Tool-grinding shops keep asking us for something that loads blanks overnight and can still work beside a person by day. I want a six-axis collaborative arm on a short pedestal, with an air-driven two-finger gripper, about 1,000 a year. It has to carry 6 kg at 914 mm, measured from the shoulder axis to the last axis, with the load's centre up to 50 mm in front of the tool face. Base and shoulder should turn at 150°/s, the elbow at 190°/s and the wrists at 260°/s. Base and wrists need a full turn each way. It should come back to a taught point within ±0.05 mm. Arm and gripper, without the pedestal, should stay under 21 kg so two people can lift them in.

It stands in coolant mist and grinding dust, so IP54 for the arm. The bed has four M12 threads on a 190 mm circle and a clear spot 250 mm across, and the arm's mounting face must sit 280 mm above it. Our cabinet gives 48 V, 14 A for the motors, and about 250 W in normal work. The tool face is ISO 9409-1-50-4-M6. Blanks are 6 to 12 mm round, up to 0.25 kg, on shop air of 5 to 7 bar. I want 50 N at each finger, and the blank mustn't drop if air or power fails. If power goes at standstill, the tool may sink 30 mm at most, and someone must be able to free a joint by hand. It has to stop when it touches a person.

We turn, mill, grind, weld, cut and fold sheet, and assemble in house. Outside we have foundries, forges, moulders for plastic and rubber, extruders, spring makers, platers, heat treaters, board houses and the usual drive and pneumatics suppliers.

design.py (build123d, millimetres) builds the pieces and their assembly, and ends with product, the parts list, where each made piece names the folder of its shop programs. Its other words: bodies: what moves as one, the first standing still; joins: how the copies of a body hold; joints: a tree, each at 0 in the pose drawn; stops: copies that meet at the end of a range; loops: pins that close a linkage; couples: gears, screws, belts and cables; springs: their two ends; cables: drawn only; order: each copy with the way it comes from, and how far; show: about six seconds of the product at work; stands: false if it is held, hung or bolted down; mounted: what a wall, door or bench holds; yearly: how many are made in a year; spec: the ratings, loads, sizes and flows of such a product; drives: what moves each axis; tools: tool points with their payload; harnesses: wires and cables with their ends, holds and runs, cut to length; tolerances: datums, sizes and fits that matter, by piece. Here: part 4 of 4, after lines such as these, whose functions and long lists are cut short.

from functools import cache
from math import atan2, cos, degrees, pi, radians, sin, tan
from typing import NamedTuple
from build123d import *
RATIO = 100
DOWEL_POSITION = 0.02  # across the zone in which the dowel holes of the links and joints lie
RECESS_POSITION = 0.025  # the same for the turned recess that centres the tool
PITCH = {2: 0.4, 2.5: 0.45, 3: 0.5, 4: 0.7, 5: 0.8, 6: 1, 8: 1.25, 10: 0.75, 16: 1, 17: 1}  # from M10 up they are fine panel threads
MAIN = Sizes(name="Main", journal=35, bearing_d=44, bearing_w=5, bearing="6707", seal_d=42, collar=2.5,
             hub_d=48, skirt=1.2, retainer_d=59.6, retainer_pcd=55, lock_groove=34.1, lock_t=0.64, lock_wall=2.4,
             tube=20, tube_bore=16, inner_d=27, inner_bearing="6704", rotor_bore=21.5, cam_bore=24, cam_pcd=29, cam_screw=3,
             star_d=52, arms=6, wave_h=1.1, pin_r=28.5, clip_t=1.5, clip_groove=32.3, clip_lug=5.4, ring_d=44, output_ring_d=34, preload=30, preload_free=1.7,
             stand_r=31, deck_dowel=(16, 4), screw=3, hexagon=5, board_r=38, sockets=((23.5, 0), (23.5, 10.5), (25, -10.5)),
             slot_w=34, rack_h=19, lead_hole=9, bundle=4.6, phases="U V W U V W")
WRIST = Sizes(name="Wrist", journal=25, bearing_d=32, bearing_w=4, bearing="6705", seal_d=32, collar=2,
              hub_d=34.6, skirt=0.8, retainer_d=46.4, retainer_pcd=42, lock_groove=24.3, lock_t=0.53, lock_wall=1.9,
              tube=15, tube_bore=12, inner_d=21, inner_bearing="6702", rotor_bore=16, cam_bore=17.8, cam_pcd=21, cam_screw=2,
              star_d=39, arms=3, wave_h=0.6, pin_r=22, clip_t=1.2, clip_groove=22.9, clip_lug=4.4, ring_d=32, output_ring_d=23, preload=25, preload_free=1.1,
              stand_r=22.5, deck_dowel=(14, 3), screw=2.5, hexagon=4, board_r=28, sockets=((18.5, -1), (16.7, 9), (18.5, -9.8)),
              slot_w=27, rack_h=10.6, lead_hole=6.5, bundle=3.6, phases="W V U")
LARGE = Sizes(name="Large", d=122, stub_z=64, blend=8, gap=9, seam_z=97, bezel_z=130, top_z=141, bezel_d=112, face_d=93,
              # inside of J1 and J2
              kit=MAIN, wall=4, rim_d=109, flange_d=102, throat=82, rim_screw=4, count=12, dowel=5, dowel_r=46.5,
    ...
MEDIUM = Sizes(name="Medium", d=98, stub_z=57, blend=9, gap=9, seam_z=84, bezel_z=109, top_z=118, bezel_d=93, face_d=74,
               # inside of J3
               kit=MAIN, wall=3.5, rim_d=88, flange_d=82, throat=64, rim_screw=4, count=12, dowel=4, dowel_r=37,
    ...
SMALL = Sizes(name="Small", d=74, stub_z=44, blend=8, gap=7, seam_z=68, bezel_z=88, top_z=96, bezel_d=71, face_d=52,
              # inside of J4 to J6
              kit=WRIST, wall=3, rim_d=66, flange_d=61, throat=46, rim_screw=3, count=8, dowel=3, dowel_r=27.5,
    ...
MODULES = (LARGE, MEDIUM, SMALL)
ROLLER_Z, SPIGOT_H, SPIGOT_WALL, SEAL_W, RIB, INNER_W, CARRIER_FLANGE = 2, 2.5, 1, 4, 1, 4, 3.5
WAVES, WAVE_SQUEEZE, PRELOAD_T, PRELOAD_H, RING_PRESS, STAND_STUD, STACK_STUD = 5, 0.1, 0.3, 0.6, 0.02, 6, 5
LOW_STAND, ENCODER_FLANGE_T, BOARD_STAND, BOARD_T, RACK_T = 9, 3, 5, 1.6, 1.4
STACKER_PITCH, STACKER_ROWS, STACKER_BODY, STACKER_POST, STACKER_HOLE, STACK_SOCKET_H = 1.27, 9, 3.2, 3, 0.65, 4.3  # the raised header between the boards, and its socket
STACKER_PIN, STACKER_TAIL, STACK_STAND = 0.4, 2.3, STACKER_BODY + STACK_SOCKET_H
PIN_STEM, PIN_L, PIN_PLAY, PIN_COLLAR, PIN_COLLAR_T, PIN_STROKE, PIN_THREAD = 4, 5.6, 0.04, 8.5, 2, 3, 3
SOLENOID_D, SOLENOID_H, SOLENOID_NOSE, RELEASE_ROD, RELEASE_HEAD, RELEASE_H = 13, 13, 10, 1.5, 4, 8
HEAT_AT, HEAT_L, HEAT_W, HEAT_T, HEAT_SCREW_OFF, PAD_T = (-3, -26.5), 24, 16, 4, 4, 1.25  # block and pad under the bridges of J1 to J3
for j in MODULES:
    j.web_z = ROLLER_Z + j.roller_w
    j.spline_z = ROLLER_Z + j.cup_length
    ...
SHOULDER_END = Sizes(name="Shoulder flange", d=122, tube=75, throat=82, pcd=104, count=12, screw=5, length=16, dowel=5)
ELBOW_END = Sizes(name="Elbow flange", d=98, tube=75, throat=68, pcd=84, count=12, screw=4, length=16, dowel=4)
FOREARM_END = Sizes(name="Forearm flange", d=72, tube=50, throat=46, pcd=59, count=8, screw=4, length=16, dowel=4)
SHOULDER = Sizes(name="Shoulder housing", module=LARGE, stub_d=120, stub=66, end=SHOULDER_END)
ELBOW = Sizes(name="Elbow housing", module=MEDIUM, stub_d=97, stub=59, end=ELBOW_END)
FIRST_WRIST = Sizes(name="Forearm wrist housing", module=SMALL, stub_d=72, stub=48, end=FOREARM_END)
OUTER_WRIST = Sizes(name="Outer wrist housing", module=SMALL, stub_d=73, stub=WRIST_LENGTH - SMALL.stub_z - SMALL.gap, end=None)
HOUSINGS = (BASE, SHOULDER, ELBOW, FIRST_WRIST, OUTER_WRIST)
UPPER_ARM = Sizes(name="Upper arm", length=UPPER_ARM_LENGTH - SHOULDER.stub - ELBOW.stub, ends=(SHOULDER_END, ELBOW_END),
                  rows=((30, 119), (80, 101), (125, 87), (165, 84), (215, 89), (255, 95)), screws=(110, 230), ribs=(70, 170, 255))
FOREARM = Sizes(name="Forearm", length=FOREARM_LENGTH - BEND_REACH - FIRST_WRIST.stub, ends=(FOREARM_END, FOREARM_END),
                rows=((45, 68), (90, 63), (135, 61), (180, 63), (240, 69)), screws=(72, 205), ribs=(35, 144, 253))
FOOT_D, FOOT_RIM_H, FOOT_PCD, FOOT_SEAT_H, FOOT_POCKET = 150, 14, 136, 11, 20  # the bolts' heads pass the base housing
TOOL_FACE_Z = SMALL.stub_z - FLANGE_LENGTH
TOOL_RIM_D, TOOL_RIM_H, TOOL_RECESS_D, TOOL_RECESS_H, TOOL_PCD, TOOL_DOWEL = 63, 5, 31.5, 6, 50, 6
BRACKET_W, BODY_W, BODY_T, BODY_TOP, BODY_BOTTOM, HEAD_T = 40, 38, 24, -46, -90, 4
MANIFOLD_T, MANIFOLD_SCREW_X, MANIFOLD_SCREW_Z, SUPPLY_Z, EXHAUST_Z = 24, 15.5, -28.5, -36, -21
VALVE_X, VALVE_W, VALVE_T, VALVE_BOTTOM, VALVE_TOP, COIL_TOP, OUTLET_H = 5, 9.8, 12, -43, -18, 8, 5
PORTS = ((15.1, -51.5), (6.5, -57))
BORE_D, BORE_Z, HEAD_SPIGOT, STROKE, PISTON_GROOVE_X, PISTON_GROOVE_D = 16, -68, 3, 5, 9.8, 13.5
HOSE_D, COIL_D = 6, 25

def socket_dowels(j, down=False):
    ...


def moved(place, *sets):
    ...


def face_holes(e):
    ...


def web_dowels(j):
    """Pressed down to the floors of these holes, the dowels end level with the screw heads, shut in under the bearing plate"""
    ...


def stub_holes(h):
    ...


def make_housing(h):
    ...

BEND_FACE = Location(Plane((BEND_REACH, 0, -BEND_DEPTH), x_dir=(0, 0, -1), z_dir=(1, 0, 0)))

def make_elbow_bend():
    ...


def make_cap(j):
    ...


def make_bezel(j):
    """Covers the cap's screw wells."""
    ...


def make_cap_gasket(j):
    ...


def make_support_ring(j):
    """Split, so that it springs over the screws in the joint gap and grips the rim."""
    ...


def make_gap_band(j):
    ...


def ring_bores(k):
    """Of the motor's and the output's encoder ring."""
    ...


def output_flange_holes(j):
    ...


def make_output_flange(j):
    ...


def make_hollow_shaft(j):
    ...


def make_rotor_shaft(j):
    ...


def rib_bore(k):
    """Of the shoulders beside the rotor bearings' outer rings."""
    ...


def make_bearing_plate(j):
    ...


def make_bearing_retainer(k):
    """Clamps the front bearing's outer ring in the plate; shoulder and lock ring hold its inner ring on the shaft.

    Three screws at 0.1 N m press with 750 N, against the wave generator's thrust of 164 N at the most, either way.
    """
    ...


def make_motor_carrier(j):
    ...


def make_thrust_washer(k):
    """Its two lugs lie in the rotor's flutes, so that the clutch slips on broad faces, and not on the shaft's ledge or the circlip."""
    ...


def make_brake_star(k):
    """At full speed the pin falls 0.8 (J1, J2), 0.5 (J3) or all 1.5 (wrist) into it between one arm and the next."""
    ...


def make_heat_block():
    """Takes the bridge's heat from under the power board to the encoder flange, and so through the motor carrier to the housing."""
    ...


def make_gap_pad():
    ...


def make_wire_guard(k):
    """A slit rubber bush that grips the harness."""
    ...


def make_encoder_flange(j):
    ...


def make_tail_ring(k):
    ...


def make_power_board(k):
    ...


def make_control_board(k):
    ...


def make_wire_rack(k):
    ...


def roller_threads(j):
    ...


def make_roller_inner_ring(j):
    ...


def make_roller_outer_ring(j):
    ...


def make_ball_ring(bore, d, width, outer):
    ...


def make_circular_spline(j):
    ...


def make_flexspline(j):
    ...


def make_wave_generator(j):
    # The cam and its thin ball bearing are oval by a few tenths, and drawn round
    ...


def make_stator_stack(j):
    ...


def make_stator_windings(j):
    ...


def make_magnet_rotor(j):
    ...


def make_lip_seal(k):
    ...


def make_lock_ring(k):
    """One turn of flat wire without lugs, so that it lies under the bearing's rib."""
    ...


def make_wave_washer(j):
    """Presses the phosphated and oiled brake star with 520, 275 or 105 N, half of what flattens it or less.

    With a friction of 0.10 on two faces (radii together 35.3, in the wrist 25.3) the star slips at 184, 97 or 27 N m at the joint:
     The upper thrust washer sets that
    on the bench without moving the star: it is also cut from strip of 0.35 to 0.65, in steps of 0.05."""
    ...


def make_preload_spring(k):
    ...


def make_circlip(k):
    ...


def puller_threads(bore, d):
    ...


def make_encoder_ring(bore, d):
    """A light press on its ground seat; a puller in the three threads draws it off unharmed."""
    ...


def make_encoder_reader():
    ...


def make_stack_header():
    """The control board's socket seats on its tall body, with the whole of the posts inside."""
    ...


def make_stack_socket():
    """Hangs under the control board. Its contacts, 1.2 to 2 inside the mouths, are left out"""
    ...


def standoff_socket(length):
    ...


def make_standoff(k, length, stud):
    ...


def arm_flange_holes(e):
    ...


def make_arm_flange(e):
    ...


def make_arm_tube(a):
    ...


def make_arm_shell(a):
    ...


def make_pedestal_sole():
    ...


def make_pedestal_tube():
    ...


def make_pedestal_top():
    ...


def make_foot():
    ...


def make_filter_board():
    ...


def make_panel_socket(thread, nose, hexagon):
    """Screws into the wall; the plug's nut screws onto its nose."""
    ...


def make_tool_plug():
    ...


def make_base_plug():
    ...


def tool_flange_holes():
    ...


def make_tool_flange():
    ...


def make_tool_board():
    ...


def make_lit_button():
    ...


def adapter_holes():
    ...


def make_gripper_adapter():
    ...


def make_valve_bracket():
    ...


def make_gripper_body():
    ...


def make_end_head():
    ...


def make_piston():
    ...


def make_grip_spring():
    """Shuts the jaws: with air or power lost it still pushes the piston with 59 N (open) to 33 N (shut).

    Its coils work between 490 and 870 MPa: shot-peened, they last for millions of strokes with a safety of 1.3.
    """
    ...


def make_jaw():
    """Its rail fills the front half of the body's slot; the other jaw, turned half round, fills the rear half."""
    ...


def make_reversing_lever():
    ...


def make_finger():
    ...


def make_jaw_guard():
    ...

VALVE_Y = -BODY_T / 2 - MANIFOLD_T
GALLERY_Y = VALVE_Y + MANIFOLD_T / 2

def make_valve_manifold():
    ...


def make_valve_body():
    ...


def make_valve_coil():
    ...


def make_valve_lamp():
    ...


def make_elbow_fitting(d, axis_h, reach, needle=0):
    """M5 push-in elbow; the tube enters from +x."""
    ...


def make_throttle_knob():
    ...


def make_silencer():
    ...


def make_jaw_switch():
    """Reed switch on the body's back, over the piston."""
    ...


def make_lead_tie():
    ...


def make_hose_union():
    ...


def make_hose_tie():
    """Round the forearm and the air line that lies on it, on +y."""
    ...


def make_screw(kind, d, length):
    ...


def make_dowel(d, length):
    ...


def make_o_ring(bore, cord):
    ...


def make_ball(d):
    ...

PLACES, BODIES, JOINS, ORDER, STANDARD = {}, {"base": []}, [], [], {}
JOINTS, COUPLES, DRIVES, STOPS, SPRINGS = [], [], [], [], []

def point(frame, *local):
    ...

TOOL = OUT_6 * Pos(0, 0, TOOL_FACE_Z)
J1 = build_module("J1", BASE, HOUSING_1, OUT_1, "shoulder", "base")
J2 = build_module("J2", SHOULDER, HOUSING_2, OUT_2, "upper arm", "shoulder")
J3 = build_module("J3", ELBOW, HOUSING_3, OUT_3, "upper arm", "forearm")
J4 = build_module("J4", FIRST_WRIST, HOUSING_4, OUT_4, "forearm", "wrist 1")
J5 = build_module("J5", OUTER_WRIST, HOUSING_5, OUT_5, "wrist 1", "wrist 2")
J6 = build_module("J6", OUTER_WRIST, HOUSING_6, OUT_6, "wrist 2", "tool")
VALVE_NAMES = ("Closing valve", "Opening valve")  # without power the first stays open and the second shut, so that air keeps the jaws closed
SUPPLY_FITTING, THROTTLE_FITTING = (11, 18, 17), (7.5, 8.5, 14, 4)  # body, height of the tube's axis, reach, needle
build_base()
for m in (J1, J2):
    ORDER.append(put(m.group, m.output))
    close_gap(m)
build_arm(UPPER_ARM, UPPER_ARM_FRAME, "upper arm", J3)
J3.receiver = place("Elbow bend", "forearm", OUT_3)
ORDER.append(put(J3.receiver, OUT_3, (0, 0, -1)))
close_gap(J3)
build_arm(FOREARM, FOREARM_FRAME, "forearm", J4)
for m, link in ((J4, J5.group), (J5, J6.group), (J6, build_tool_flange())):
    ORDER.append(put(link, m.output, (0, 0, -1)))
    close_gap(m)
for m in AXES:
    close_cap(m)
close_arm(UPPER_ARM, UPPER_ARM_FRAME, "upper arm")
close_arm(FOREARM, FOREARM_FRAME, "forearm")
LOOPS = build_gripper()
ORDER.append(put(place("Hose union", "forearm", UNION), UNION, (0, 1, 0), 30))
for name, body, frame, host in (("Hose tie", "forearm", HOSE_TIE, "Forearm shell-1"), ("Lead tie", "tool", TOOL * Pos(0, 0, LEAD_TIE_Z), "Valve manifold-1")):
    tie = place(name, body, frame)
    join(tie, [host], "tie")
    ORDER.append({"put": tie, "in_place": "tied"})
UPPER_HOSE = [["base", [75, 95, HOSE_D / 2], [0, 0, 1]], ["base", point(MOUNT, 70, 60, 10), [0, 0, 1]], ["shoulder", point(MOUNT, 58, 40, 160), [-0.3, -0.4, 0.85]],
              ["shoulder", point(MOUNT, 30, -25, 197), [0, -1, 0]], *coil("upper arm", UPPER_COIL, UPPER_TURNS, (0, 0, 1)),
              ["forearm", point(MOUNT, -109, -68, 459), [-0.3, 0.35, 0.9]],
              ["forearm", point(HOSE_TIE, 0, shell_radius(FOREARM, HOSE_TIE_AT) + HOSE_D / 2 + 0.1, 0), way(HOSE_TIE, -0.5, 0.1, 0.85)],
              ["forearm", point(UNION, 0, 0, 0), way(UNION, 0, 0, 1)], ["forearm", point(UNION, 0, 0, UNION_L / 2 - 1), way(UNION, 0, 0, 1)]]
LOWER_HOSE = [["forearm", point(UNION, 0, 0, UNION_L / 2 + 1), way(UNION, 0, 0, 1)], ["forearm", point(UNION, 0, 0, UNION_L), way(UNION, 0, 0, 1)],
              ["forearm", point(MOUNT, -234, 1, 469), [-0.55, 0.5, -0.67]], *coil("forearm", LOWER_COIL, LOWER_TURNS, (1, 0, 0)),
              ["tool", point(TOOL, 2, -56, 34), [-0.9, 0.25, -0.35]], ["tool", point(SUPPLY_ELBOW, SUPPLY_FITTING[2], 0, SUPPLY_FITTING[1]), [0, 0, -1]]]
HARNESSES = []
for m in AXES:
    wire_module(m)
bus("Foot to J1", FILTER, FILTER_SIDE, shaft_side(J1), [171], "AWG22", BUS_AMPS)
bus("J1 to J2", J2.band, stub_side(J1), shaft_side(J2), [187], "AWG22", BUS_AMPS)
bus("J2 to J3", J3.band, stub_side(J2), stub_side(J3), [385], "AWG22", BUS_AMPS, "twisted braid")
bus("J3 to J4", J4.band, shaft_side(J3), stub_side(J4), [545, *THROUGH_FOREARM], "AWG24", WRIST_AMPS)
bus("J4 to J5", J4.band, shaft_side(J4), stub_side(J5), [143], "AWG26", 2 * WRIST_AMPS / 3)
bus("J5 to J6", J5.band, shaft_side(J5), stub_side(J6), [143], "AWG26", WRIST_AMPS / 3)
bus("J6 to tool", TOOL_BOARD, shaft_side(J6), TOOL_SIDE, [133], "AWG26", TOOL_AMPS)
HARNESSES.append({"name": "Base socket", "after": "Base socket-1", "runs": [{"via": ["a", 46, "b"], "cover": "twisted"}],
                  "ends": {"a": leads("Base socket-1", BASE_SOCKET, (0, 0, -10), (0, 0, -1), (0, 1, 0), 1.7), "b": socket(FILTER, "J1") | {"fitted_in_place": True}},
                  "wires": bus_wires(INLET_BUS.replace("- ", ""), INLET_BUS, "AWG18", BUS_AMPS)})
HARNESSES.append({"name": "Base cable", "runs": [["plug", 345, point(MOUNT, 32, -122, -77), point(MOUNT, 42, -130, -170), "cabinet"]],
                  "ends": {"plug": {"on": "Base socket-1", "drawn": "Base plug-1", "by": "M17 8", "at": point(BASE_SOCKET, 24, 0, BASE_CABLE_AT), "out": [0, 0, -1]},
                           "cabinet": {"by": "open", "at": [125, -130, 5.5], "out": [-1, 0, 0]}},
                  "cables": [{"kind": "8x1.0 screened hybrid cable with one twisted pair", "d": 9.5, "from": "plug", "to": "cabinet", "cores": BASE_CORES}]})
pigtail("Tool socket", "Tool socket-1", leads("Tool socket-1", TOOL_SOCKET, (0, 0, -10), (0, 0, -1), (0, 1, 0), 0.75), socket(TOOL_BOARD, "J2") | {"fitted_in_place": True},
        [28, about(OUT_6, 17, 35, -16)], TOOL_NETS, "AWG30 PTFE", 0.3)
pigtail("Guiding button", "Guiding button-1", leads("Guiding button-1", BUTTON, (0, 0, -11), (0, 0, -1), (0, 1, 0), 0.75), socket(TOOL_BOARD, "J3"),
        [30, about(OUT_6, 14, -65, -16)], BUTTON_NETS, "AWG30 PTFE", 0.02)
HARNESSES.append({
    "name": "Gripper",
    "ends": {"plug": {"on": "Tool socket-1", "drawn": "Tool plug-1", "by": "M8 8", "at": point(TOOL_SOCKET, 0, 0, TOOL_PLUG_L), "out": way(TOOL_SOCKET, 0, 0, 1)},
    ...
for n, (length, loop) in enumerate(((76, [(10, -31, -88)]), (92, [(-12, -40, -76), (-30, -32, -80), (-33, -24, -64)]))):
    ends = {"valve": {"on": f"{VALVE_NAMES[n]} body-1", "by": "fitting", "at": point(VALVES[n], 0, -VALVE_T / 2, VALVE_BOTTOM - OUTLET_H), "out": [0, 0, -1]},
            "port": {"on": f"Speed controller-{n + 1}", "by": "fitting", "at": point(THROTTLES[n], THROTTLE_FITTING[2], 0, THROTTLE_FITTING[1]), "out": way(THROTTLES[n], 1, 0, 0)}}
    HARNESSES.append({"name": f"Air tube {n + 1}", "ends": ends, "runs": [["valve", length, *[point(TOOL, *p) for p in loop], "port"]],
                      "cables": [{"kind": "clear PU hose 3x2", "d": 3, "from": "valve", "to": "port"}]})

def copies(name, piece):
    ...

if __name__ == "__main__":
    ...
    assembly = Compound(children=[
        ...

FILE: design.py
        *copies("Main output encoder ring", make_encoder_ring(ring_bores(MAIN)[1], MAIN.output_ring_d)),  # Main output encoder ring
        *copies("Main flange standoff", make_standoff(MAIN, LOW_STAND, 4)),  # Main flange standoff
        *copies("Large encoder flange", make_encoder_flange(LARGE)),  # Large encoder flange
        *copies("Main tail ring", make_tail_ring(MAIN)),  # Main tail ring
        *copies("Main wire guard", make_wire_guard(MAIN)),  # Main wire guard
        *copies("Motor encoder reader", make_encoder_reader()),  # Motor encoder reader
        *copies("Output encoder reader", make_encoder_reader()),  # Output encoder reader
        *copies("Large cap post", make_standoff(LARGE.kit, LARGE.post, ENCODER_FLANGE_T)),  # Large cap post
        *copies("Main power standoff", make_standoff(MAIN, BOARD_STAND, STAND_STUD)),  # Main power standoff
        *copies("Main control standoff", make_standoff(MAIN, STACK_STAND, STACK_STUD)),  # Main control standoff
        *copies("Heat block", make_heat_block()),  # Heat block
        *copies("Gap pad", make_gap_pad()),  # Gap pad
        *copies("Main power board", make_power_board(MAIN)),  # Main power board
        *copies("Stack header", make_stack_header()),  # Stack header
        *copies("Stack socket", make_stack_socket()),  # Stack socket
        *copies("Main control board", make_control_board(MAIN)),  # Main control board
        *copies("Main wire rack", make_wire_rack(MAIN)),  # Main wire rack
        *copies("Shoulder housing", make_housing(SHOULDER)),  # Shoulder housing
        *copies("Elbow housing", make_housing(ELBOW)),  # Elbow housing
        *copies("Medium roller bearing outer ring", make_roller_outer_ring(MEDIUM)),  # Medium roller bearing outer ring
        *copies("Medium roller bearing inner ring", make_roller_inner_ring(MEDIUM)),  # Medium roller bearing inner ring
        *copies("Medium output flange", make_output_flange(MEDIUM)),  # Medium output flange
        *copies("Medium circular spline", make_circular_spline(MEDIUM)),  # Medium circular spline
        *copies("Medium flexspline", make_flexspline(MEDIUM)),  # Medium flexspline
        *copies("Medium hollow shaft", make_hollow_shaft(MEDIUM)),  # Medium hollow shaft
        *copies("Medium bearing plate", make_bearing_plate(MEDIUM)),  # Medium bearing plate
        *copies("Medium rotor shaft", make_rotor_shaft(MEDIUM)),  # Medium rotor shaft
        *copies("Medium magnet rotor", make_magnet_rotor(MEDIUM)),  # Medium magnet rotor
        *copies("Medium wave generator", make_wave_generator(MEDIUM)),  # Medium wave generator
        *copies("Medium motor carrier", make_motor_carrier(MEDIUM)),  # Medium motor carrier
        *copies("Medium stator", make_stator_stack(MEDIUM)),  # Medium stator
        *copies("Medium stator windings", make_stator_windings(MEDIUM)),  # Medium stator windings
        *copies("Medium wave washer", make_wave_washer(MEDIUM)),  # Medium wave washer
        *copies("Medium encoder flange", make_encoder_flange(MEDIUM)),  # Medium encoder flange
        *copies("Medium cap post", make_standoff(MEDIUM.kit, MEDIUM.post, ENCODER_FLANGE_T)),  # Medium cap post
        *copies("Elbow power board", make_power_board(MAIN)),  # Elbow power board
        *copies("Forearm wrist housing", make_housing(FIRST_WRIST)),  # Forearm wrist housing
        *copies("Small roller bearing outer ring", make_roller_outer_ring(SMALL)),  # Small roller bearing outer ring
        *copies("Small roller bearing inner ring", make_roller_inner_ring(SMALL)),  # Small roller bearing inner ring
        *copies("Small output flange", make_output_flange(SMALL)),  # Small output flange
        *copies("Small circular spline", make_circular_spline(SMALL)),  # Small circular spline
        *copies("Small flexspline", make_flexspline(SMALL)),  # Small flexspline
        *copies("Small hollow shaft", make_hollow_shaft(SMALL)),  # Small hollow shaft
        *copies("Small bearing plate", make_bearing_plate(SMALL)),  # Small bearing plate
        *copies("Wrist bearing retainer", make_bearing_retainer(WRIST)),  # Wrist bearing retainer
        *copies("Wrist lock ring", make_lock_ring(WRIST)),  # Wrist lock ring
        *copies("Wrist lip seal", make_lip_seal(WRIST)),  # Wrist lip seal
        *copies("Wrist rotor bearing outer ring", make_ball_ring(WRIST.journal, WRIST.bearing_d, WRIST.bearing_w, True)),  # Wrist rotor bearing outer ring
        *copies("Wrist rotor bearing inner ring", make_ball_ring(WRIST.journal, WRIST.bearing_d, WRIST.bearing_w, False)),  # Wrist rotor bearing inner ring
        *copies("Wrist preload spring", make_preload_spring(WRIST)),  # Wrist preload spring
        *copies("Wrist shaft bearing outer ring", make_ball_ring(WRIST.tube, WRIST.inner_d, INNER_W, True)),  # Wrist shaft bearing outer ring
        *copies("Wrist shaft bearing inner ring", make_ball_ring(WRIST.tube, WRIST.inner_d, INNER_W, False)),  # Wrist shaft bearing inner ring
        *copies("Small rotor shaft", make_rotor_shaft(SMALL)),  # Small rotor shaft
        *copies("Small magnet rotor", make_magnet_rotor(SMALL)),  # Small magnet rotor
        *copies("Small wave generator", make_wave_generator(SMALL)),  # Small wave generator
        *copies("Small motor carrier", make_motor_carrier(SMALL)),  # Small motor carrier
        *copies("Small stator", make_stator_stack(SMALL)),  # Small stator
        *copies("Small stator windings", make_stator_windings(SMALL)),  # Small stator windings
        *copies("Wrist thrust washer", make_thrust_washer(WRIST)),  # Wrist thrust washer
        *copies("Wrist brake star", make_brake_star(WRIST)),  # Wrist brake star
        *copies("Small wave washer", make_wave_washer(SMALL)),  # Small wave washer
        *copies("Wrist circlip", make_circlip(WRIST)),  # Wrist circlip
        *copies("Wrist motor encoder ring", make_encoder_ring(ring_bores(WRIST)[0], WRIST.ring_d)),  # Wrist motor encoder ring
        *copies("Wrist output encoder ring", make_encoder_ring(ring_bores(WRIST)[1], WRIST.output_ring_d)),  # Wrist output encoder ring
        *copies("Wrist flange standoff", make_standoff(WRIST, LOW_STAND, 4)),  # Wrist flange standoff
        *copies("Small encoder flange", make_encoder_flange(SMALL)),  # Small encoder flange
        *copies("Wrist tail ring", make_tail_ring(WRIST)),  # Wrist tail ring
        *copies("Wrist wire guard", make_wire_guard(WRIST)),  # Wrist wire guard
        *copies("Small cap post", make_standoff(SMALL.kit, SMALL.post, ENCODER_FLANGE_T)),  # Small cap post
        *copies("Wrist power standoff", make_standoff(WRIST, BOARD_STAND, STAND_STUD)),  # Wrist power standoff
        *copies("Wrist control standoff", make_standoff(WRIST, STACK_STAND, STACK_STUD)),  # Wrist control standoff
        *copies("Wrist power board", make_power_board(WRIST)),  # Wrist power board
        *copies("Wrist control board", make_control_board(WRIST)),  # Wrist control board
        *copies("Wrist wire rack", make_wire_rack(WRIST)),  # Wrist wire rack
        *copies("Outer wrist housing", make_housing(OUTER_WRIST)),  # Outer wrist housing
        *copies("Pedestal sole", make_pedestal_sole()),  # Pedestal sole
        *copies("Pedestal tube", make_pedestal_tube()),  # Pedestal tube
        *copies("Pedestal top", make_pedestal_top()),  # Pedestal top
        *copies("Foot", make_foot()),  # Foot
        *copies("Filter board", make_filter_board()),  # Filter board
        *copies("Base socket", make_panel_socket(16, 17, 19)),  # Base socket
        *copies("Base plug", make_base_plug()),  # Base plug
        *copies("Large support ring", make_support_ring(LARGE)),  # Large support ring
        *copies("Large gap band", make_gap_band(LARGE)),  # Large gap band
        *copies("Upper arm tube", make_arm_tube(UPPER_ARM)),  # Upper arm tube
        *copies("Shoulder flange", make_arm_flange(SHOULDER_END)),  # Shoulder flange
        *copies("Elbow flange", make_arm_flange(ELBOW_END)),  # Elbow flange
        *copies("Elbow bend", make_elbow_bend()),  # Elbow bend
        *copies("Medium support ring", make_support_ring(MEDIUM)),  # Medium support ring
        *copies("Medium gap band", make_gap_band(MEDIUM)),  # Medium gap band
        *copies("Forearm tube", make_arm_tube(FOREARM)),  # Forearm tube
        *copies("Forearm flange", make_arm_flange(FOREARM_END)),  # Forearm flange
        *copies("Tool flange", make_tool_flange()),  # Tool flange
        *copies("Tool board", make_tool_board()),  # Tool board
        *copies("Guiding button", make_lit_button()),  # Guiding button
        *copies("Tool socket", make_panel_socket(10, 8, 12)),  # Tool socket
        *copies("Small support ring", make_support_ring(SMALL)),  # Small support ring
        *copies("Small gap band", make_gap_band(SMALL)),  # Small gap band
        *copies("Large cap gasket", make_cap_gasket(LARGE)),  # Large cap gasket
        *copies("Large cap", make_cap(LARGE)),  # Large cap
        *copies("Large bezel", make_bezel(LARGE)),  # Large bezel
        *copies("Medium cap gasket", make_cap_gasket(MEDIUM)),  # Medium cap gasket
        *copies("Medium cap", make_cap(MEDIUM)),  # Medium cap
        *copies("Medium bezel", make_bezel(MEDIUM)),  # Medium bezel
        *copies("Small cap gasket", make_cap_gasket(SMALL)),  # Small cap gasket
        *copies("Small cap", make_cap(SMALL)),  # Small cap
        *copies("Small bezel", make_bezel(SMALL)),  # Small bezel
        *copies("Upper arm shell", make_arm_shell(UPPER_ARM)),  # Upper arm shell
        *copies("Forearm shell", make_arm_shell(FOREARM)),  # Forearm shell
        *copies("Gripper body", make_gripper_body()),  # Gripper body
        *copies("Piston", make_piston()),  # Piston
        *copies("Piston magnet", make_dowel(4, 2)),  # Piston magnet
        *copies("Grip spring", make_grip_spring()),  # Grip spring
        *copies("Reversing lever", make_reversing_lever()),  # Reversing lever
        *copies("Jaw", make_jaw()),  # Jaw
        *copies("Finger", make_finger()),  # Finger
        *copies("End head", make_end_head()),  # End head
        *copies("Jaw guard", make_jaw_guard()),  # Jaw guard
        *copies("Jaw switch", make_jaw_switch()),  # Jaw switch
        *copies("Speed controller", make_elbow_fitting(*THROTTLE_FITTING)),  # Speed controller
        *copies("Speed controller knob", make_throttle_knob()),  # Speed controller knob
        *copies("Valve bracket", make_valve_bracket()),  # Valve bracket
        *copies("Gripper adapter", make_gripper_adapter()),  # Gripper adapter
        *copies("Valve manifold", make_valve_manifold()),  # Valve manifold
        *copies("Supply elbow", make_elbow_fitting(*SUPPLY_FITTING)),  # Supply elbow
        *copies("Silencer", make_silencer()),  # Silencer
        *copies("Closing valve body", make_valve_body()),  # Closing valve body
        *copies("Closing valve coil", make_valve_coil()),  # Closing valve coil
        *copies("Closing valve lamp", make_valve_lamp()),  # Closing valve lamp
        *copies("Opening valve body", make_valve_body()),  # Opening valve body
        *copies("Opening valve coil", make_valve_coil()),  # Opening valve coil
        *copies("Opening valve lamp", make_valve_lamp()),  # Opening valve lamp
        *copies("Tool plug", make_tool_plug()),  # Tool plug
        *copies("Hose union", make_hose_union()),  # Hose union
        *copies("Hose tie", make_hose_tie()),  # Hose tie
        *copies("Lead tie", make_lead_tie()),  # Lead tie
        *copies("Button screw M2.5x6", make_screw("ISO7380", 2.5, 6)),  # Button screw M2.5x6
        *copies("Button screw M3x6", make_screw("ISO7380", 3, 6)),  # Button screw M3x6
        *copies("Button screw M3x8", make_screw("ISO7380", 3, 8)),  # Button screw M3x8
        *copies("Button screw M4x10", make_screw("ISO7380", 4, 10)),  # Button screw M4x10
        *copies("Cap screw M2x10", make_screw("ISO4762", 2, 10)),  # Cap screw M2x10
        *copies("Cap screw M2x16", make_screw("ISO4762", 2, 16)),  # Cap screw M2x16
        *copies("Cap screw M2x4", make_screw("ISO4762", 2, 4)),  # Cap screw M2x4
        *copies("Cap screw M2x6", make_screw("ISO4762", 2, 6)),  # Cap screw M2x6
        *copies("Cap screw M3x12", make_screw("ISO4762", 3, 12)),  # Cap screw M3x12
        *copies("Cap screw M3x14", make_screw("ISO4762", 3, 14)),  # Cap screw M3x14
        *copies("Cap screw M3x16", make_screw("ISO4762", 3, 16)),  # Cap screw M3x16
        *copies("Cap screw M3x20", make_screw("ISO4762", 3, 20)),  # Cap screw M3x20
        *copies("Cap screw M3x22", make_screw("ISO4762", 3, 22)),  # Cap screw M3x22
        *copies("Cap screw M3x30", make_screw("ISO4762", 3, 30)),  # Cap screw M3x30
        *copies("Cap screw M4x16", make_screw("ISO4762", 4, 16)),  # Cap screw M4x16
        *copies("Cap screw M4x18", make_screw("ISO4762", 4, 18)),  # Cap screw M4x18
        *copies("Cap screw M4x25", make_screw("ISO4762", 4, 25)),  # Cap screw M4x25
        *copies("Cap screw M4x35", make_screw("ISO4762", 4, 35)),  # Cap screw M4x35
        *copies("Cap screw M5x16", make_screw("ISO4762", 5, 16)),  # Cap screw M5x16
        *copies("Cap screw M6x14", make_screw("ISO4762", 6, 14)),  # Cap screw M6x14
        *copies("Cap screw M8x20", make_screw("ISO4762", 8, 20)),  # Cap screw M8x20
        *copies("Countersunk screw M3x10", make_screw("ISO10642", 3, 10)),  # Countersunk screw M3x10
        *copies("Dowel 2.5x5", make_dowel(2.5, 5)),  # Dowel 2.5x5
        *copies("Dowel 2.5x8", make_dowel(2.5, 8)),  # Dowel 2.5x8
        *copies("Dowel 3x14", make_dowel(3, 14)),  # Dowel 3x14
        *copies("Dowel 3x16", make_dowel(3, 16)),  # Dowel 3x16
        *copies("Dowel 3x6", make_dowel(3, 6)),  # Dowel 3x6
        *copies("Dowel 4x20", make_dowel(4, 20)),  # Dowel 4x20
        *copies("Dowel 4x8", make_dowel(4, 8)),  # Dowel 4x8
        *copies("Dowel 5x10", make_dowel(5, 10)),  # Dowel 5x10
        *copies("Dowel 6x12", make_dowel(6, 12)),  # Dowel 6x12
        *copies("Dowel 8x16", make_dowel(8, 16)),  # Dowel 8x16
        *copies("Guard screw M2.5x6", make_screw("ISO7380", 2.5, 6)),  # Guard screw M2.5x6
        *copies("Hardened dowel 2.5x24", make_dowel(2.5, 24)),  # Hardened dowel 2.5x24
        *copies("Hardened dowel 3x10", make_dowel(3, 10)),  # Hardened dowel 3x10
        *copies("Hardened dowel 3x12", make_dowel(3, 12)),  # Hardened dowel 3x12
        *copies("Hardened dowel 4x12", make_dowel(4, 12)),  # Hardened dowel 4x12
        *copies("O-ring 13.5x1.5", make_o_ring(13.5, 1.5)),  # O-ring 13.5x1.5
        *copies("O-ring 16x1", make_o_ring(16, 1)),  # O-ring 16x1
        *copies("O-ring 2.5x1", make_o_ring(2.5, 1)),  # O-ring 2.5x1
        *copies("O-ring 50x1", make_o_ring(50, 1)),  # O-ring 50x1
        *copies("O-ring 70x1", make_o_ring(70, 1)),  # O-ring 70x1
        *copies("O-ring 85x1", make_o_ring(85, 1)),  # O-ring 85x1
        *copies("Plug ball 2", make_ball(2)),  # Plug ball 2
        *copies("Plug ball 2.5", make_ball(2.5)),  # Plug ball 2.5
        *copies("Shell screw M3x12", make_screw("ISO10642", 3, 12)),  # Shell screw M3x12
    ])


# ================================================================ the product
def made(name, material, finish, **more):
    return {name: {"folder": name.lower().replace(" ", "_"), "material": material, "finish": finish, **more}}


def bought(name, unit, material, finish, grams, **more):
    return {name: {"bought": unit, "material": material, "finish": finish, "grams": grams, **more}}


def thread(male, d, start, end):
    return {"male": male, "d": d, "pitch": PITCH[d], "from": [0, 0, start], "to": [0, 0, end]}


def tapped(h):
    return [{**thread(False, h.d, 0, 0), "from": point(mouth, 0, 0, 0), "to": point(mouth, 0, 0, -h.depth)} for mouth in h.at]


def standoff(name, k, length, stud):
    threads = [thread(True, k.screw, 0, -stud), thread(False, k.screw, length, length - standoff_socket(length))]
    return bought(name, f"male-female hexagon standoff M{k.screw} x {length} + {stud}, brass", "brass", "brass", round(0.007 * k.hexagon**2 * length, 1), threads=threads)


def close_bore(at, d, position=DOWEL_POSITION):
    return {"at": at, "d": d, "size": "H7", "position": position}


def dowelled(name, *sets):
    """The size and place to which the reamed holes among these are held."""
    return {name: {"features": [close_bore(point(mouth, 0, 0, -h.depth / 2), h.d) for h in sets if h.kind in ("reamed", "bottomed") for mouth in h.at]}}


WHITE, WHITE_PLASTIC, GREY, ALUMINIUM = "#f2f1f0 paint", "#f2f1f0 plastic", "#767373 plastic", "aluminium 6061-T6"
PIECES = {**STANDARD, "Piston magnet": {"bought": "MAGNET 4x2"}}
for h in HOUSINGS:
    PIECES |= made(h.name, "aluminium A356", WHITE)
# Grams of: roller bearing's inner and outer ring, circular spline, flexspline, wave generator, stator, windings, magnets.
for j, grams in ((LARGE, (290, 350, 210, 84, 126, 227, 169, 156)), (MEDIUM, (158, 196, 130, 56, 70, 116, 104, 87)), (SMALL, (64, 112, 45, 20, 25, 40, 43, 33))):
    roller = f"bolted crossed roller bearing {j.roller_bore} x {j.roller_d} x {j.roller_w}, sealed"
    reducer = f"strain wave reducer, high-torque cup set {j.gear} with hollow cam, {RATIO} to 1, {j.rated} N m average load"
    motor = f"frameless torque motor {j.spline_d} x {j.stack}, 48 V, {j.motor_torque} N m at {j.motor_rpm} rpm"
    PIECES |= bought(f"{j.name} roller bearing inner ring", roller, "bearing steel", "ground steel", grams[0], threads=tapped(roller_threads(j)))
    PIECES |= bought(f"{j.name} roller bearing outer ring", roller, "bearing steel", "ground steel", grams[1])
    PIECES |= bought(f"{j.name} circular spline", reducer, "cast iron", "grey steel", grams[2])
    PIECES |= bought(f"{j.name} flexspline", reducer, "alloy steel", "bright steel", grams[3])
    PIECES |= bought(f"{j.name} wave generator", reducer, "bearing steel", "bright steel", grams[4])
    PIECES |= bought(f"{j.name} stator", motor, "electrical steel", "grey steel", grams[5])
    PIECES |= bought(f"{j.name} stator windings", motor, "copper", "copper", grams[6])
    PIECES |= bought(f"{j.name} magnet rotor", motor, "steel and NdFeB", "nickel", grams[7])
    PIECES |= bought(f"{j.name} wave washer", f"wave spring washer {j.kit.journal - 1} x {j.wave_d} x {j.wave_t}, {WAVES} waves, free height {j.wave_free}, {j.wave_force} N",
                     "spring steel", "blackened steel", round(0.006 * (j.wave_d**2 - (j.kit.journal - 1) ** 2) * j.wave_t, 1), flexible=True)
    PIECES |= made(f"{j.drive} power board", "FR4", "green")
    PIECES |= standoff(f"{j.name} cap post", j.kit, j.post, ENCODER_FLANGE_T)
    PIECES |= made(f"{j.name} output flange", "aluminium 7075-T6", "aluminium")
    PIECES |= made(f"{j.name} hollow shaft", "steel C45", "bright steel") | made(f"{j.name} rotor shaft", "steel C45", "bright steel")
    PIECES |= made(f"{j.name} bearing plate", ALUMINIUM, "aluminium") | made(f"{j.name} motor carrier", ALUMINIUM, "aluminium")
    PIECES |= made(f"{j.name} encoder flange", ALUMINIUM, "aluminium")
    PIECES |= made(f"{j.name} cap", "PC-ABS", WHITE_PLASTIC) | made(f"{j.name} bezel", "PC-ABS", GREY)
    PIECES |= made(f"{j.name} cap gasket", "foam", "#dedcda plastic") | made(f"{j.name} gap band", "rubber NBR", GREY)
    PIECES |= made(f"{j.name} support ring", "acetal (POM)", WHITE_PLASTIC, flexible=True)
for k, grams in ((MAIN, (7, 8, 3, 3, 4, 11, 12)), (WRIST, (3, 4, 1.5, 2, 2, 7, 5))):
    rotor_bearing = f"ball bearing {k.bearing}-2RS C3, {k.journal} x {k.bearing_d} x {k.bearing_w}"
    shaft_bearing = f"ball bearing {k.inner_bearing}-2RS C3, {k.tube} x {k.inner_d} x {INNER_W}"
    PIECES |= bought(f"{k.name} rotor bearing inner ring", rotor_bearing, "bearing steel", "ground steel", grams[0])
    PIECES |= bought(f"{k.name} rotor bearing outer ring", rotor_bearing, "bearing steel", "ground steel", grams[1])
    PIECES |= bought(f"{k.name} shaft bearing inner ring", shaft_bearing, "bearing steel", "ground steel", grams[2])
    PIECES |= bought(f"{k.name} shaft bearing outer ring", shaft_bearing, "bearing steel", "ground steel", grams[3])
    PIECES |= bought(f"{k.name} lip seal", f"rotary shaft seal G {k.journal} x {k.seal_d} x {SEAL_W}, nbr", "rubber", "black rubber", 2)
    PIECES |= made(f"{k.name} thrust washer", "spring steel", "steel") | made(f"{k.name} bearing retainer", "steel C45", "bright steel")
    PIECES |= bought(f"{k.name} lock ring", f"spiral retaining ring for a {k.journal} shaft, light duty, {k.lock_wall} x {k.lock_t}", "spring steel", "blackened steel",
                     round(0.026 * k.journal * k.lock_wall * k.lock_t, 1), flexible=True)
    PIECES |= bought(f"{k.name} circlip", f"shaft circlip DIN 471 {k.journal - 1} x {k.clip_t}", "spring steel", "blackened steel", grams[4], flexible=True)
    PIECES |= bought(f"{k.name} preload spring", f"narrow wave spring {rib_bore(k):g} x {k.bearing_d - 0.4:g} x {PRELOAD_T}, {WAVES} waves, free height {k.preload_free}, {k.preload} N",
                     "spring steel", "blackened steel", round(0.01 * k.bearing_d, 1), flexible=True)
    PIECES |= bought(f"{k.name} motor encoder ring", f"incremental magnetic encoder ring {k.ring_d}", "steel", "blackened steel", grams[5],
                     threads=tapped(puller_threads(ring_bores(k)[0], k.ring_d)))
    PIECES |= bought(f"{k.name} output encoder ring", f"absolute magnetic encoder ring {k.output_ring_d}, two tracks", "steel", "blackened steel", grams[6],
                     threads=tapped(puller_threads(ring_bores(k)[1], k.output_ring_d)))
    PIECES |= bought(f"{k.name} wire guard", f"slit strain relief grommet for {k.bundle} mm, {ENCODER_FLANGE_T} mm panel", "rubber", "black rubber", 0.2)
    PIECES |= standoff(f"{k.name} flange standoff", k, LOW_STAND, 4) | standoff(f"{k.name} power standoff", k, BOARD_STAND, STAND_STUD)
    PIECES |= standoff(f"{k.name} control standoff", k, STACK_STAND, STACK_STUD)
    PIECES |= made(f"{k.name} brake star", "steel C45", "blackened steel") | made(f"{k.name} tail ring", "acetal (POM)", "white plastic")
    PIECES |= made(f"{k.name} control board", "FR4", "green") | made(f"{k.name} wire rack", "PA6", "black plastic")
for a in (UPPER_ARM, FOREARM):
    PIECES |= made(f"{a.name} tube", ALUMINIUM, "aluminium") | made(f"{a.name} shell", "PC-ABS", WHITE_PLASTIC)
    for e in a.ends:
        PIECES |= made(e.name, ALUMINIUM, "polished aluminium")
for name in ("Pedestal sole", "Pedestal tube", "Pedestal top"):
    PIECES |= made(name, "mild steel S235", "nickel")
for name in ("Tool flange", "Gripper adapter", "Valve bracket", "Valve manifold", "Gripper body", "End head", "Piston"):
    PIECES |= made(name, ALUMINIUM, "aluminium")
PIECES |= made("Foot", "aluminium A356", "aluminium") | made("Elbow bend", "aluminium A356", WHITE)
PIECES |= made("Filter board", "FR4", "green") | made("Tool board", "FR4", "green")
PIECES |= made("Brake pin", "alloy steel 42CrMo4", "bright steel", threads=[thread(True, PIN_THREAD, PIN_COLLAR_T + 1, PIN_COLLAR_T + 5)])
PIECES |= made("Brake sleeve", "alloy steel 42CrMo4", "bright steel") | made("Brake spring", "spring steel", "steel") | made("Grip spring", "spring steel", "steel")
PIECES |= made("Heat block", ALUMINIUM, "aluminium") | bought("Gap pad", f"thermal gap pad {HEAT_L} x {HEAT_W} x {PAD_T}, insulating, conductivity 3", "silicone", "grey rubber", 1.4)
PIECES |= made("Jaw", "steel C45", "nickel") | made("Reversing lever", "steel C45", "blackened steel")
PIECES |= made("Finger", "steel C45", "blackened steel") | made("Jaw guard", "steel DC01", "blackened steel")
SOLENOID = f"tubular pull solenoid {SOLENOID_D} x {SOLENOID_H} with tail rod, 12 V 1 W to hold, four times the voltage to pull in"
THROTTLE = "speed controller elbow M5, 3 mm tube"
PIECES |= bought("Brake solenoid", SOLENOID, "steel", "zinc steel", 12, threads=[thread(True, SOLENOID_NOSE, 0, -ENCODER_FLANGE_T)])
PIECES |= bought("Brake solenoid plunger", SOLENOID, "steel", "steel", 2.4, threads=[thread(False, PIN_THREAD, 1.5, 6.5)])
PIECES |= bought("Stack header", f"board stacking pin header 2 x {STACKER_ROWS}, pitch {STACKER_PITCH}, body {STACKER_BODY} high, gold posts {STACKER_POST}", "plastic", "black plastic", 0.4)
PIECES |= bought("Stack socket", f"socket strip 2 x {STACKER_ROWS}, pitch {STACKER_PITCH}, {STACK_SOCKET_H} high, gold contacts", "plastic", "black plastic", 0.3)

PIECES |= bought("Motor encoder reader", "incremental magnetic read head, 3.3 V, A B Z", "plastic", "black plastic", 1)
PIECES |= bought("Output encoder reader", "absolute magnetic read head, 3.3 V, 18 bit SPI", "plastic", "black plastic", 1)
PIECES |= bought("Base socket", "M17 power panel socket, 7 poles and earth on its shell, 63 V 14 A a pin, with leads", "brass", "nickel", 32,
                 threads=[thread(True, 16, 0, -10), thread(True, 17, 3, 11)])
PIECES |= bought("Base plug", "M17 power angled plug, 7 poles and earth, moulded on its cable", "plastic", "black plastic", 45, threads=[thread(False, 17, 3, 11)])
PIECES |= bought("Tool socket", "M8 panel socket, 8 poles", "brass", "nickel", 8, threads=[thread(True, 10, 0, -10), {**thread(True, 8, 3, 11), "pitch": 1}])
PIECES |= bought("Tool plug", "M8 plug, 8 poles, moulded on its cable", "plastic", "black plastic", 8, threads=[{**thread(False, 8, 3, 11), "pitch": 1}])
PIECES |= bought("Guiding button", "push button M10 with a green 2 V LED", "plastic", "#7fe08a plastic", 5, threads=[thread(True, 10, 0, -11)])
for name, rest in zip(VALVE_NAMES, ("open", "closed")):
    valve = f"3/2 solenoid valve, normally {rest}, 10 mm, 24 V 0.6 W, with lamp"
    PIECES |= bought(f"{name} body", valve, "plastic", "#d9d5c3 plastic", 7) | bought(f"{name} coil", valve, "plastic", "black plastic", 8)
    PIECES |= bought(f"{name} lamp", valve, "plastic", "#e0262c plastic", 0.1)
PIECES |= bought("Speed controller", THROTTLE, "plastic", "#d5d5d2 plastic", 4, threads=[thread(True, 5, 0, -4), thread(False, 4, THROTTLE_FITTING[1] + 5, THROTTLE_FITTING[1] + 1)])
PIECES |= bought("Speed controller knob", THROTTLE, "brass", "brass", 2, threads=[thread(True, 4, 3, -3)])
PIECES |= bought("Supply elbow", "long push-in elbow M5, 6 mm tube", "plastic", "#cfcabb plastic", 7, threads=[thread(True, 5, 0, -4)])
PIECES |= bought("Silencer", "porous silencer M5", "plastic", "white plastic", 1, threads=[thread(True, 5, 0, -4)])
PIECES |= bought("Jaw switch", "reed cylinder switch, 24 V, two wires", "plastic", "black plastic", 2)
PIECES |= bought("Hose union", "straight push-in union, 6 mm tube", "plastic", "black plastic", 4)
PIECES |= bought("Hose tie", "cable tie 3.6 x 300, nylon, 180 N", "pa66", "natural white nylon", 1.4, flexible=True)
PIECES |= bought("Lead tie", "cable tie 2.5 x 250, nylon, 80 N", "pa66", "natural white nylon", 0.6, flexible=True)

TOLERANCES = {"together": [[f"{j.name} output flange", f"{j.name} hollow shaft"] for j in MODULES]}
for j in MODULES:
    TOLERANCES |= dowelled(f"{j.name} output flange", *output_flange_holes(j))
for h in HOUSINGS:
    TOLERANCES |= dowelled(h.name, web_dowels(h.module), *stub_holes(h))
    TOLERANCES[h.name]["features"].append(close_bore([0, 0, h.module.spline_z - 1], h.module.spline_pilot))
for e in (SHOULDER_END, ELBOW_END, FOREARM_END):
    TOLERANCES |= dowelled(e.name, *arm_flange_holes(e))
TOLERANCES |= dowelled("Foot", socket_dowels(LARGE)) | dowelled("Tool flange", *tool_flange_holes()) | dowelled("Gripper adapter", adapter_holes()[2])
TOLERANCES["Tool flange"]["features"].append(close_bore([0, 0, TOOL_FACE_Z + TOOL_RECESS_H / 2], TOOL_RECESS_D, RECESS_POSITION))
TOLERANCES |= dowelled("Elbow bend", socket_dowels(MEDIUM), *moved(BEND_FACE, *face_holes(FOREARM_END)))

SHOW = [{"move": {"J2": 5, "J3": 9, "J4": 14}, "seconds": 0.9}, {"move": {"grip": STROKE}, "seconds": 0.3},
        {"move": {"J2": 0, "J3": -10, "J4": -10}, "seconds": 0.8},
        {"move": {"J1": -45, "J2": 18, "J3": -25, "J4": 35, "J5": 30, "J6": 50}, "seconds": 1.8}, {"move": {"grip": 0}, "seconds": 0.3},
        {"move": {"J1": 0, "J2": 0, "J3": 0, "J4": 0, "J5": 0, "J6": 0}, "seconds": 1.9}]
# From the supply elbow to each valve, and from each speed controller to its end of the bore.
AIR_WAYS = [*[((-BODY_W / 2 + 5, GALLERY_Y, SUPPLY_Z), (x, VALVE_Y + 1, SUPPLY_Z)) for x in (VALVE_X, -VALVE_X)],
            *[((x, 4.6 - BODY_T / 2, z), (side * PORTS[0][0], 0, BORE_Z + BORE_D / 2 - 0.7)) for (x, z), side in zip(PORTS, (1, -1))]]
ARM_GRAMS, GRIPPER_GRAMS, PEDESTAL_GRAMS = 17500, 800, 7700  # gripper and pedestal are estimates

product = {
    "name": "Six-axis collaborative arm with gripper",
    "yearly": 1000,
    "pieces": PIECES,
    "bodies": BODIES,
    "joins": JOINS,
    "joints": JOINTS,
    "couples": COUPLES,
    "loops": LOOPS,
    "stops": STOPS,
    "springs": SPRINGS,
    "drives": DRIVES,
    "tools": [{"on": "Tool flange-1", "at": point(TOOL, 0, 0, 0), "payload_kg": 6}],
    "harnesses": HARNESSES,
    "cables": [{"d": HOSE_D, "finish": "black rubber", "through": hose} for hose in (UPPER_HOSE, LOWER_HOSE)],
    "order": ORDER,
    "tolerances": TOLERANCES,
    "show": SHOW,
    "stands": False,
    "mounted": ["Pedestal sole-1"],
    "spec": {"grams": ARM_GRAMS + GRIPPER_GRAMS + PEDESTAL_GRAMS, "volts": 48, "watts": 250, "ip": 54, "mates": [["Tool flange-1", "PCD 50"], ["Foot-1", f"PCD {FOOT_PCD}"]],
             "flows": [{"of": "air", "bar": 6, "in": point(TOOL, *start), "out": point(TOOL, *end), "bore": 1} for start, end in AIR_WAYS]},
}
